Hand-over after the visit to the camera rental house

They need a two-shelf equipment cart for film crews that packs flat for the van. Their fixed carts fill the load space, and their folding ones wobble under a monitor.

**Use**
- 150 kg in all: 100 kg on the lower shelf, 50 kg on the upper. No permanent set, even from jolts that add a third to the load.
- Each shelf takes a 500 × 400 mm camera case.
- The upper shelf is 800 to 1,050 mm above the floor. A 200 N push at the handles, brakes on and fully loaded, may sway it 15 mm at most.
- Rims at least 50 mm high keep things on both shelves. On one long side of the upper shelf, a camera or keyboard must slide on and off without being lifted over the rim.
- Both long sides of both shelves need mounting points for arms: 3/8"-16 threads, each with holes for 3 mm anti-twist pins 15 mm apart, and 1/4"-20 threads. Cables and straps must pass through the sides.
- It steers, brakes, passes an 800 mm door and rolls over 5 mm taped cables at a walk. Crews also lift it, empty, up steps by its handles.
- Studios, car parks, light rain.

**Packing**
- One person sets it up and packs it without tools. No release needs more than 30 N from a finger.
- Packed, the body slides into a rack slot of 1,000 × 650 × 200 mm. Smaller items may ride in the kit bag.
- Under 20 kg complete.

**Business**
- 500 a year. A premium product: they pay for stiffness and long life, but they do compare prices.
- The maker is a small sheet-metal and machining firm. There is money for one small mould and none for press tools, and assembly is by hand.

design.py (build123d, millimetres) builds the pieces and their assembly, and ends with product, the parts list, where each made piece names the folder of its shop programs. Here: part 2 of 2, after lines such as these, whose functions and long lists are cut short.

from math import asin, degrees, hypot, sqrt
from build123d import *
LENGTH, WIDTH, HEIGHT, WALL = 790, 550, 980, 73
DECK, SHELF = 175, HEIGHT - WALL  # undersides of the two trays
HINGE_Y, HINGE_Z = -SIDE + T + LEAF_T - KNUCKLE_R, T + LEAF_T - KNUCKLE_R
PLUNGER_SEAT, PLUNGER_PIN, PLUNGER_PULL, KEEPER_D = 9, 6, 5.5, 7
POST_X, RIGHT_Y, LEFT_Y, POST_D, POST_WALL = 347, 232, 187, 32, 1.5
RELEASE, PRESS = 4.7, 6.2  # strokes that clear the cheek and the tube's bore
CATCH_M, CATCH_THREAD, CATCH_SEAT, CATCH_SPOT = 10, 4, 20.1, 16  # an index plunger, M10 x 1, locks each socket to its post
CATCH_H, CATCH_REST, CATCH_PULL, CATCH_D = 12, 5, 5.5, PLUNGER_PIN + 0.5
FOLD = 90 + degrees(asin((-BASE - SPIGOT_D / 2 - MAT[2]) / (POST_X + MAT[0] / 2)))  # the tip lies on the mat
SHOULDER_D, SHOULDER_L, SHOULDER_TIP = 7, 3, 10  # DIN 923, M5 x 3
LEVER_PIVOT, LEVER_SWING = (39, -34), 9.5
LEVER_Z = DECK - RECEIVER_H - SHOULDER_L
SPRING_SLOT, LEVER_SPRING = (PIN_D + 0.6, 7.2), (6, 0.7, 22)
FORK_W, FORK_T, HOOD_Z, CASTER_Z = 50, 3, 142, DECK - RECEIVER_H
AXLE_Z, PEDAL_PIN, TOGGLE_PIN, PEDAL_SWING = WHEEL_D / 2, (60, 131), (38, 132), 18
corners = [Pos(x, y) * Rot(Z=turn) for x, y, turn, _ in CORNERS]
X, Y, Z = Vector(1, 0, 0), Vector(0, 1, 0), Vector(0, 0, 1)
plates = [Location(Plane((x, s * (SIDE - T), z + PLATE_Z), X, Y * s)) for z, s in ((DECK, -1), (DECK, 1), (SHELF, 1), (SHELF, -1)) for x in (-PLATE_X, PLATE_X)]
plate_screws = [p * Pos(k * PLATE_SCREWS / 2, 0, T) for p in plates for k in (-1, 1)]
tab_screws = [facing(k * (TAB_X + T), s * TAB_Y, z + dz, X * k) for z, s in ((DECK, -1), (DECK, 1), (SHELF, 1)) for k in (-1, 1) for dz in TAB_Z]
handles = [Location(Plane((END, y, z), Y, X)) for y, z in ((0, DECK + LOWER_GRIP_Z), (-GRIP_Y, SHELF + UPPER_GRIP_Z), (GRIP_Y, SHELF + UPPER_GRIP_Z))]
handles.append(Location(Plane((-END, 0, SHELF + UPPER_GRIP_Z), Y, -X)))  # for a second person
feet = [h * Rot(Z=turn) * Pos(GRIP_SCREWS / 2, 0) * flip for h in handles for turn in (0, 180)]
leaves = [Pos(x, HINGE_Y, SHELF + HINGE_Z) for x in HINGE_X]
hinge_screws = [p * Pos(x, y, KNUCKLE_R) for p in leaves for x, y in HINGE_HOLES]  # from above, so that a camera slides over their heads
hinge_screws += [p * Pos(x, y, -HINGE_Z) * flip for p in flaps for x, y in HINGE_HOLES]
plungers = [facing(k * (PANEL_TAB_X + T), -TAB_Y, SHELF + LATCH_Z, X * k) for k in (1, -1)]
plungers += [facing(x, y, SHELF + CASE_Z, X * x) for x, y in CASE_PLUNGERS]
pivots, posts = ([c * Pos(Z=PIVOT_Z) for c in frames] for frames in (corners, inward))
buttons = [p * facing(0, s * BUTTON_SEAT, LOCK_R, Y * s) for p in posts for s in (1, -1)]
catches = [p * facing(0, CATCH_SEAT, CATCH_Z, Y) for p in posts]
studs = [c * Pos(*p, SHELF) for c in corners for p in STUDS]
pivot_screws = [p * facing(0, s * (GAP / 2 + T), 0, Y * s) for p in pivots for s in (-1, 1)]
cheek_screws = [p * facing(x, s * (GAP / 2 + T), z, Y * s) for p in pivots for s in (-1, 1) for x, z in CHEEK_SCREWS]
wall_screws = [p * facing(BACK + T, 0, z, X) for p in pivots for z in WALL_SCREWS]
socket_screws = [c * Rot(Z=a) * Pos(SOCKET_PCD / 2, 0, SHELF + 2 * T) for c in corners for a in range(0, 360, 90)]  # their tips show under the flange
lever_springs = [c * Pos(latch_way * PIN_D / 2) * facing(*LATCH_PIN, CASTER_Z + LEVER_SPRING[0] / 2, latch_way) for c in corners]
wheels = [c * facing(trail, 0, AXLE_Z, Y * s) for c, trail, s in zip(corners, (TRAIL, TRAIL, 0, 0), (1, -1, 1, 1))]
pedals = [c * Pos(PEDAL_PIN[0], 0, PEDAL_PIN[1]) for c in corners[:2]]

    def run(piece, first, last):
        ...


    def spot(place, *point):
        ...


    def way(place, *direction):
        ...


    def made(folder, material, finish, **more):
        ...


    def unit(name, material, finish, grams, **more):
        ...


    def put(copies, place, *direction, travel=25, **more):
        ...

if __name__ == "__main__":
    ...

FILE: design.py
    def each(piece, places, first, last, sense=1):
        """Steps for fasteners that come along their own axes; those that come the same way share a step."""
        steps = {}
        for n in range(first, last + 1):
            steps.setdefault(tuple(way(places[n - 1], 0, 0, sense)), []).append(f"{piece}-{n}")
        return [{"put": copies, "from": list(d), "travel": 14} for d, copies in steps.items()]

    SHEET, BAR, PROFILE = "aluminium 5052-H32", "aluminium 6061-T6", "aluminium 6063-T6"
    POWDER, ANODISED, BLACK = "#2b2b2e paint", "black anodised", "#1c1c1e plastic"
    HINGE, PLUNGER = "butt hinge 64 x 42 x 1.2", "self-clinching pull-knob spring plunger, pin 6, with lock-out, stainless steel"
    CATCH = "index plunger M10 x 1 for thin walls, pin 6, with rest position, stainless steel"
    SWIVEL, WHEEL = "swivel caster fork with total brake, bolt hole M10, 125 kg", "wheel 127 x 36, polyurethane on a steel centre, ball bearings, 125 kg"
    pieces = {
        "Bottom tray": made("bottom_tray", SHEET, POWDER), "Top tray": made("top_tray", SHEET, POWDER),
        "Drop panel": made("drop_panel", SHEET, POWDER), "Mat": made("mat", "foam", "#38383c rubber"),
        "Accessory plate": made("accessory_plate", BAR, ANODISED), "Handle": made("handle", "PA6-GF30", BLACK),
        "Socket": made("socket", BAR, ANODISED), "Backing plate": made("backing_plate", SHEET, ANODISED), "Post": made("post", PROFILE, ANODISED),
        "Foot plug": made("foot_plug", "acetal (POM)", BLACK), "Top plug": made("top_plug", "acetal (POM)", BLACK),
        "Button": made("button", "stainless steel 303", "stainless steel"),
        "Latch pin": made("latch_pin", "stainless steel 304", "stainless steel", set=True),
        "Button spring": made("button_spring", "stainless steel 304", "stainless steel"),
        "Lever spring": made("lever_spring", "stainless steel 304", "stainless steel"),
        "Pivot sleeve": made("pivot_sleeve", "stainless steel 303", "stainless steel"),
        "Bracket block": made("bracket_block", BAR, ANODISED),
        **{f"{side} cheek {hand}": made(f"{side}_cheek_{hand}".lower(), SHEET, ANODISED) for side in ("Outer", "Inner") for hand in "AB"},
        "Receiver": made("receiver", BAR, ANODISED), "Caster shoe": made("caster_shoe", BAR, ANODISED),
        "Release lever": made("release_lever", "structural steel S355", POWDER),
        "Hinge leaf": unit(HINGE, "steel", POWDER, 18), "Hinge flap": unit(HINGE, "steel", POWDER, 14),
        "Plunger body": unit(PLUNGER, "stainless steel", "stainless steel", 12), "Plunger knob": unit(PLUNGER, "stainless steel", "stainless steel", 14),
        "Swivel head": unit(SWIVEL, "steel", POWDER, 120),
        "Swivel fork": unit(SWIVEL, "steel", POWDER, 380), "Brake pedal": unit(SWIVEL, "steel", POWDER, 50),
        "Brake pin": unit(SWIVEL, "steel", "zinc steel", 9),
        "Rigid fork": unit("rigid caster fork, bolt hole M10 with locating pip, 125 kg", "steel", POWDER, 300),
        "Tyre": unit(WHEEL, "TPU", "#202024 rubber", 270), "Wheel centre": unit(WHEEL, "steel", "brass", 330),
        "Lever screw": unit("shoulder screw DIN 923 M5 x 3", "stainless steel", "stainless steel", 4,
                            threads=[{"male": True, "d": 5, "pitch": 0.8, "from": [0, 0, -SHOULDER_L], "to": [0, 0, -SHOULDER_TIP]}]),
        "Catch body": unit(CATCH, "stainless steel", "stainless steel", 8,
                           threads=[{"male": True, "d": CATCH_M, "pitch": 1, "from": [0, 0, 0], "to": [0, 0, -CATCH_THREAD]}]),
        "Catch knob": unit(CATCH, "stainless steel", BLACK, 8),
        # Every screw in a tapped hole is set with medium thread locker, which is not drawn
        **{name: {"bought": size, "finish": "stainless steel"} for size, kinds in {
            "ISO7380 M4x10": ["Hinge screw"], "ISO7380 M4x12": ["Socket screw"], "ISO7380 M6x30": ["Handle screw"],
            "ISO7380 M5x12": ["Plate screw", "Corner screw", "Cheek screw", "Wall screw", "Pivot screw"], "ISO10642 M5x16": ["Receiver screw"],
            "ISO4762 M5x16": ["Stop screw"], "ISO4017 M8x60": ["Axle bolt"], "ISO4017 M10x20": ["Fork bolt"], "ISO4017 M10x30": ["Swivel bolt"],
            "ISO10511 M4": ["Hinge nut", "Backing nut"], "ISO7040 M5": ["Plate nut", "Corner nut", "Receiver nut"], "ISO7040 M6": ["Handle nut"],
            "ISO7040 M8": ["Axle nut"], "ISO2338 4x40": ["Cheek dowel"], "STUD M4x12": ["Backing stud"]}.items() for name in kinds},
    }

    world, LIFT = Location(), 80
    drop = 180 + degrees(asin((-HINGE_Y - RIGHT_Y - POST_D / 2 - HINGE_Z) / (WALL - HINGE_Z)))  # it meets the post
    bodies = {
        "base": ["Bottom tray-1"],
        "top": ["Top tray-1", "Mat-2", *run("Accessory plate", 5, 6), *run("Plate screw", 9, 12), *run("Plate nut", 9, 12),
                *run("Corner screw", 9, 12), *run("Corner nut", 9, 12), *run("Handle", 2, 4), *run("Handle nut", 3, 8),
                *run("Handle screw", 3, 8), *run("Hinge leaf", 1, 3), *run("Hinge screw", 1, 9), *run("Hinge nut", 1, 9),
                *run("Plunger body", 3, 6), *run("Socket", 1, 4), *run("Socket screw", 1, 16), *run("Catch body", 1, 4),
                *run("Backing plate", 1, 4), *run("Backing stud", 1, 8), *run("Backing nut", 1, 8)],
        "panel": ["Drop panel-1", *run("Accessory plate", 7, 8), *run("Plate screw", 13, 16), *run("Plate nut", 13, 16),
                  *run("Hinge flap", 1, 3), *run("Hinge screw", 10, 18), *run("Hinge nut", 10, 18), *run("Plunger body", 1, 2)],
    }
    joints, stops, springs = [], [], []
    joins = [["Mat-1", "Bottom tray-1", "glue"], ["Mat-2", "Top tray-1", "glue"]]  # self-adhesive, so that they stay in the shut case
    joins += [[copy, "Top tray-1", "press"] for copy in run("Backing stud", 1, 8)]

    def joint(name, kind, on, copies, place, axis, span=None, **more):
        bodies.setdefault(name, copies)
        joints.append({"name": name, "type": kind, "on": on, "moves": name, "at": list(place.position), "axis": way(place, *axis),
                       **({"range": [0, span]} if span else {}), **more})

    pulled, parked = ({f"catch {n}.{move}": amount for n in (1, 2, 3, 4)} for move, amount in (("slide", CATCH_PULL), ("turn", 90)))
    latches = {f"plunger {n}": PLUNGER_PULL for n in (1, 2)}
    # The four catches are parked one after another, which leaves both hands free to lift the top tray level. Turned over on
    # the bottom tray, it shuts the case, and plungers 3 to 6 enter the ears. Only its straight lift is a joint here
    joint("top", "slide", "base", [], Pos(Z=SHELF), Z, LIFT, comes_out=True, after={**pulled, **parked}, holds_by="hand")
    for n, place in enumerate(catches, 1):  # each has its own spring inside
        joint(f"catch {n}", "turn-slide", "top", [f"Catch knob-{n}"], place, Z, range={"slide": [0, CATCH_PULL], "turn": [0, 90]},
              after={f"catch {n}.slide": CATCH_PULL}, holds_by=[f"Catch knob-{n}", f"Catch body-{n}"])
    joint("panel", "hinge", "top", [], leaves[1], X, drop, after=latches, holds_by=["Plunger knob-1", "Top tray-1"])
    stops += [{"joint": "panel", "at": drop, "between": ["Drop panel-1", "Post-1"]}]
    for n, place in enumerate(plungers, 1):  # each has its own spring inside
        joint(f"plunger {n}", "slide", "panel" if n < 3 else "top", [f"Plunger knob-{n}"], place, Z, PLUNGER_PULL,
              holds_by=[f"Plunger knob-{n}", f"Plunger body-{n}"])
        joins.append([f"Plunger body-{n}", "Drop panel-1" if n < 3 else "Top tray-1", "press"])  # clinched: the sheet flows into an undercut

    order = [{"put": ["Bottom tray-1"]}]

    def handle_steps(first, last):
        """Handles with their nuts and screws."""
        out = handles[first - 1]
        return [put(run("Handle", first, last), out, *Z), *[put([f"Handle nut-{k}"], feet[k - 1], *X, travel=15) for k in range(2 * first - 1, 2 * last + 1)],
                put(run("Handle screw", 2 * first - 1, 2 * last), out, *-Z, travel=32)]

    def walls(first, last):
        """Accessory plates with their screws and nuts."""
        return [*each("Accessory plate", plates, first, last, -1), *each("Plate screw", plate_screws, 2 * first - 1, 2 * last),
                *each("Plate nut", plate_screws, 2 * first - 1, 2 * last, -1)]

    order += [*each("Corner screw", tab_screws, 1, 8), *each("Corner nut", tab_screws, 1, 8, -1), *walls(1, 4), *handle_steps(1, 1)]

    for n, (corner, pivot, stand, wheel) in enumerate(zip(corners, pivots, posts, wheels), 1):
        pair, locks = f"cheek {'BA'[n % 2]}-{(n + 1) // 2}", (2 * n - 1, 2 * n)
        # The post, its buttons, its bracket and the receiver under it
        joint(f"post {n}", "hinge", "base", [f"{piece}-{n}" for piece in ("Post", "Foot plug", "Top plug", "Button spring")], pivot, -Y, FOLD,
              after={**pulled, **parked, "top": LIFT, **{f"button {k}": RELEASE for k in locks}}, holds_by=[f"Button-{locks[0]}", f"Inner {pair}"])
        for k in locks:
            joint(f"button {k}", "slide", f"post {n}", [f"Button-{k}"], buttons[k - 1], -Z, PRESS)
            stops += [{"joint": f"button {k}", "at": at, "between": [f"Button-{k}", f"{other}-{n}"]} for at, other in ((0, "Post"), (PRESS, "Foot plug"))]
        stops += [{"joint": f"post {n}", "at": 0, "between": [f"Post-{n}", f"Bracket block-{n}"]},
                  {"joint": f"post {n}", "at": FOLD, "between": [f"Post-{n}", "Mat-1"]}]
        end, start = ([f"button {k}", list(buttons[k - 1].position)] for k in locks)
        springs.append({"copy": f"Button spring-{n}", "from": start, "to": end})
        joins += [[f"Top plug-{n}", f"Post-{n}", "press"], *[[copy, f"Bracket block-{n}", "press"] for copy in run("Cheek dowel", *locks)]]
        order += [
            {"group": f"leg {n}", "steps": [
                {"put": [f"Foot plug-{n}"]}, put([f"Button spring-{n}"], stand, *Y, travel=30), *each("Button", buttons, *locks),
                put([f"Post-{n}"], world, *Z, travel=60, aside={f"Button-{k}": way(buttons[k - 1], 0, 0, -PRESS) for k in locks}),
                put([f"Top plug-{n}"], world, *Z)]},
            {"group": f"post {n}", "steps": [
                {"put": [f"Bracket block-{n}"]}, put(run("Cheek dowel", *locks), stand, *Y, travel=40), put([f"Outer {pair}"], stand, *-Y, travel=40),
                put([f"@leg {n}"], stand, *Y, travel=40), put([f"Inner {pair}"], stand, *Y), put([f"Pivot sleeve-{n}"], stand, *Y, travel=40),
                *each("Cheek screw", cheek_screws, 4 * n - 3, 4 * n), *each("Pivot screw", pivot_screws, 2 * n - 1, 2 * n)]},
            put([f"Receiver-{n}"], world, *-Z), put([f"Receiver screw-{3 * n}", f"Stop screw-{n}"], world, *-Z),
            put(run("Receiver nut", 2 * n - 1, 2 * n), world, *Z, travel=10), put([f"@post {n}"], world, *Z, travel=100),
            put(run("Receiver screw", 3 * n - 2, 3 * n - 1), world, *-Z), *each("Wall screw", wall_screws, 2 * n - 1, 2 * n)]
        # The release lever and the caster
        joint(f"lever {n}", "hinge", "base", [f"Release lever-{n}", f"Latch pin-{n}"], corner * Pos(*LEVER_PIVOT, LEVER_Z), -Z, LEVER_SWING)
        stops += [{"joint": f"lever {n}", "at": at, "between": [f"Release lever-{n}", f"Lever screw-{2 * n}"]} for at in (0, LEVER_SWING)]
        springs.append({"copy": f"Lever spring-{n}", "from": [f"lever {n}", list(lever_springs[n - 1].position)], "to": ["base", spot(lever_springs[n - 1], 0, 0, LEVER_SPRING[2])]})
        joins.append([f"Latch pin-{n}", f"Release lever-{n}", "stake"])
        axle_parts, wheel_parts = [f"Axle bolt-{n}", f"Axle nut-{n}"], [f"Tyre-{n}", f"Wheel centre-{n}"]
        if n < 3:
            fixed, turning = [f"Swivel head-{n}", f"Swivel bolt-{n}"], [f"Swivel fork-{n}", *run("Brake pin", 2 * n - 1, 2 * n)]
            fork_steps = [put([fixed[0], *turning, f"Brake pedal-{n}"], world, *-Z), put(fixed[1:], world, *-Z, travel=35)]
        else:
            fixed = [f"Rigid fork-{n - 2}", f"Fork bolt-{n - 2}", *axle_parts]
            fork_steps = [put([copy], world, *-Z) for copy in fixed[:2]]
        joint(f"caster {n}", "slide", "base", [f"Caster shoe-{n}", *fixed], corner * Pos(Z=CASTER_Z), -Y, 80,
              comes_out=True, lifted=True, after={f"lever {n}": LEVER_SWING}, holds_by=[f"Latch pin-{n}", f"Caster shoe-{n}"])
        stops.append({"joint": f"caster {n}", "at": 0, "between": [f"Caster shoe-{n}", f"Stop screw-{n}"]})
        if n < 3:
            joint(f"swivel {n}", "hinge", f"caster {n}", turning + axle_parts, corner * Pos(Z=HOOD_Z + 4), Z)
            joint(f"brake {n}", "hinge", f"swivel {n}", [f"Brake pedal-{n}"], pedals[n - 1], Y, PEDAL_SWING, holds_by=[f"Brake pedal-{n}", f"Swivel fork-{n}"])
        joint(f"wheel {n}", "hinge", f"swivel {n}" if n < 3 else f"caster {n}", wheel_parts, wheel, Z)
        order += [
            put([f"Caster shoe-{n}"], corner, *-Y, travel=80), put([f"Lever spring-{n}"], world, *-Z),
            {"group": f"lever {n}", "steps": [{"put": [f"Release lever-{n}"]}, put([f"Latch pin-{n}"], world, *Z)]},
            put([f"@lever {n}"], world, *-Z), put(run("Lever screw", 2 * n - 1, 2 * n), world, *-Z),
            *fork_steps, put(wheel_parts, world, *-Z, travel=90), put(axle_parts[:1], wheel, *Z, travel=65), put(axle_parts[1:], wheel, *-Z)]

    order += [
        put(["Mat-1"], world, *Z, travel=100),
        {"group": "panel", "steps": [{"put": ["Drop panel-1"]}, *walls(7, 8)]},
        {"group": "top", "steps": [
            {"put": ["Top tray-1"]}, *each("Backing stud", studs, 1, 8, -1), put(run("Backing plate", 1, 4), world, *Z, travel=12),
            *each("Corner screw", tab_screws, 9, 12), *each("Corner nut", tab_screws, 9, 12, -1), *walls(5, 6), *handle_steps(2, 3), *handle_steps(4, 4),
            put(run("Socket", 1, 4), world, *-Z, travel=50), *each("Socket screw", socket_screws, 1, 16), *each("Backing nut", studs, 1, 8),
            *[put([f"Hinge leaf-{n}", f"Hinge flap-{n}"], world, *Z) for n in (1, 2, 3)],
            *each("Hinge screw", hinge_screws, 1, 9), *each("Hinge nut", hinge_screws, 1, 9, -1), put(["@panel"], world, *-Y, travel=40),
            *each("Hinge screw", hinge_screws, 10, 18), *each("Hinge nut", hinge_screws, 10, 18, -1),
            *[put([f"Plunger body-{n}", f"Plunger knob-{n}"], p, *Z) for n, p in enumerate(plungers, 1)], put(["Mat-2"], world, *Z, travel=80)]},
        put(["@top"], world, *Z, travel=LIFT), *[put([f"Catch body-{n}", f"Catch knob-{n}"], p, *Z, travel=12) for n, p in enumerate(catches, 1)]]

    pinched = {f"button {k}": RELEASE for k in range(1, 9)}
    product = {
        "name": "Folding two-shelf camera cart", "yearly": 500,
        "pieces": pieces, "bodies": bodies, "joins": joins, "joints": joints, "stops": stops, "springs": springs, "order": order,
        "rolls": {"along": [1, 0, 0], "wheels": [[f"wheel {n}", f"Tyre-{n}"] for n in (1, 2, 3, 4)]},
        "carries": [{"on": ["Bottom tray-1"], "newtons": 980}, {"on": ["Top tray-1"], "newtons": 490}],
        "show": [{"move": {"roll": -300}, "seconds": 1.2},
                 {"move": {"brake 1": PEDAL_SWING, "brake 2": PEDAL_SWING, **latches}, "seconds": 0.5},
                 {"move": {"panel": 180}, "seconds": 1}, {"move": {"panel": 0}, "seconds": 0.8},
                 {"move": {**dict.fromkeys(latches, 0), **pulled}, "seconds": 0.3}, {"move": parked, "seconds": 0.3},
                 {"move": {"top": LIFT, **pinched}, "seconds": 0.7},
                 {"move": {f"post {n}": FOLD for n in (1, 2, 3, 4)}, "seconds": 1.5}, {"move": dict.fromkeys(pinched, 0), "seconds": 0.2}],
        "spec": {"size": [897, WIDTH, HEIGHT], "grams": 19100, "mates": [["Accessory plate-1", "1/4-20"], ["Accessory plate-1", "3/8-16"]],
                 "loads": [{"on": "Handle-2", "newtons": 200, "way": [-1, 0, 0]}]},
    }
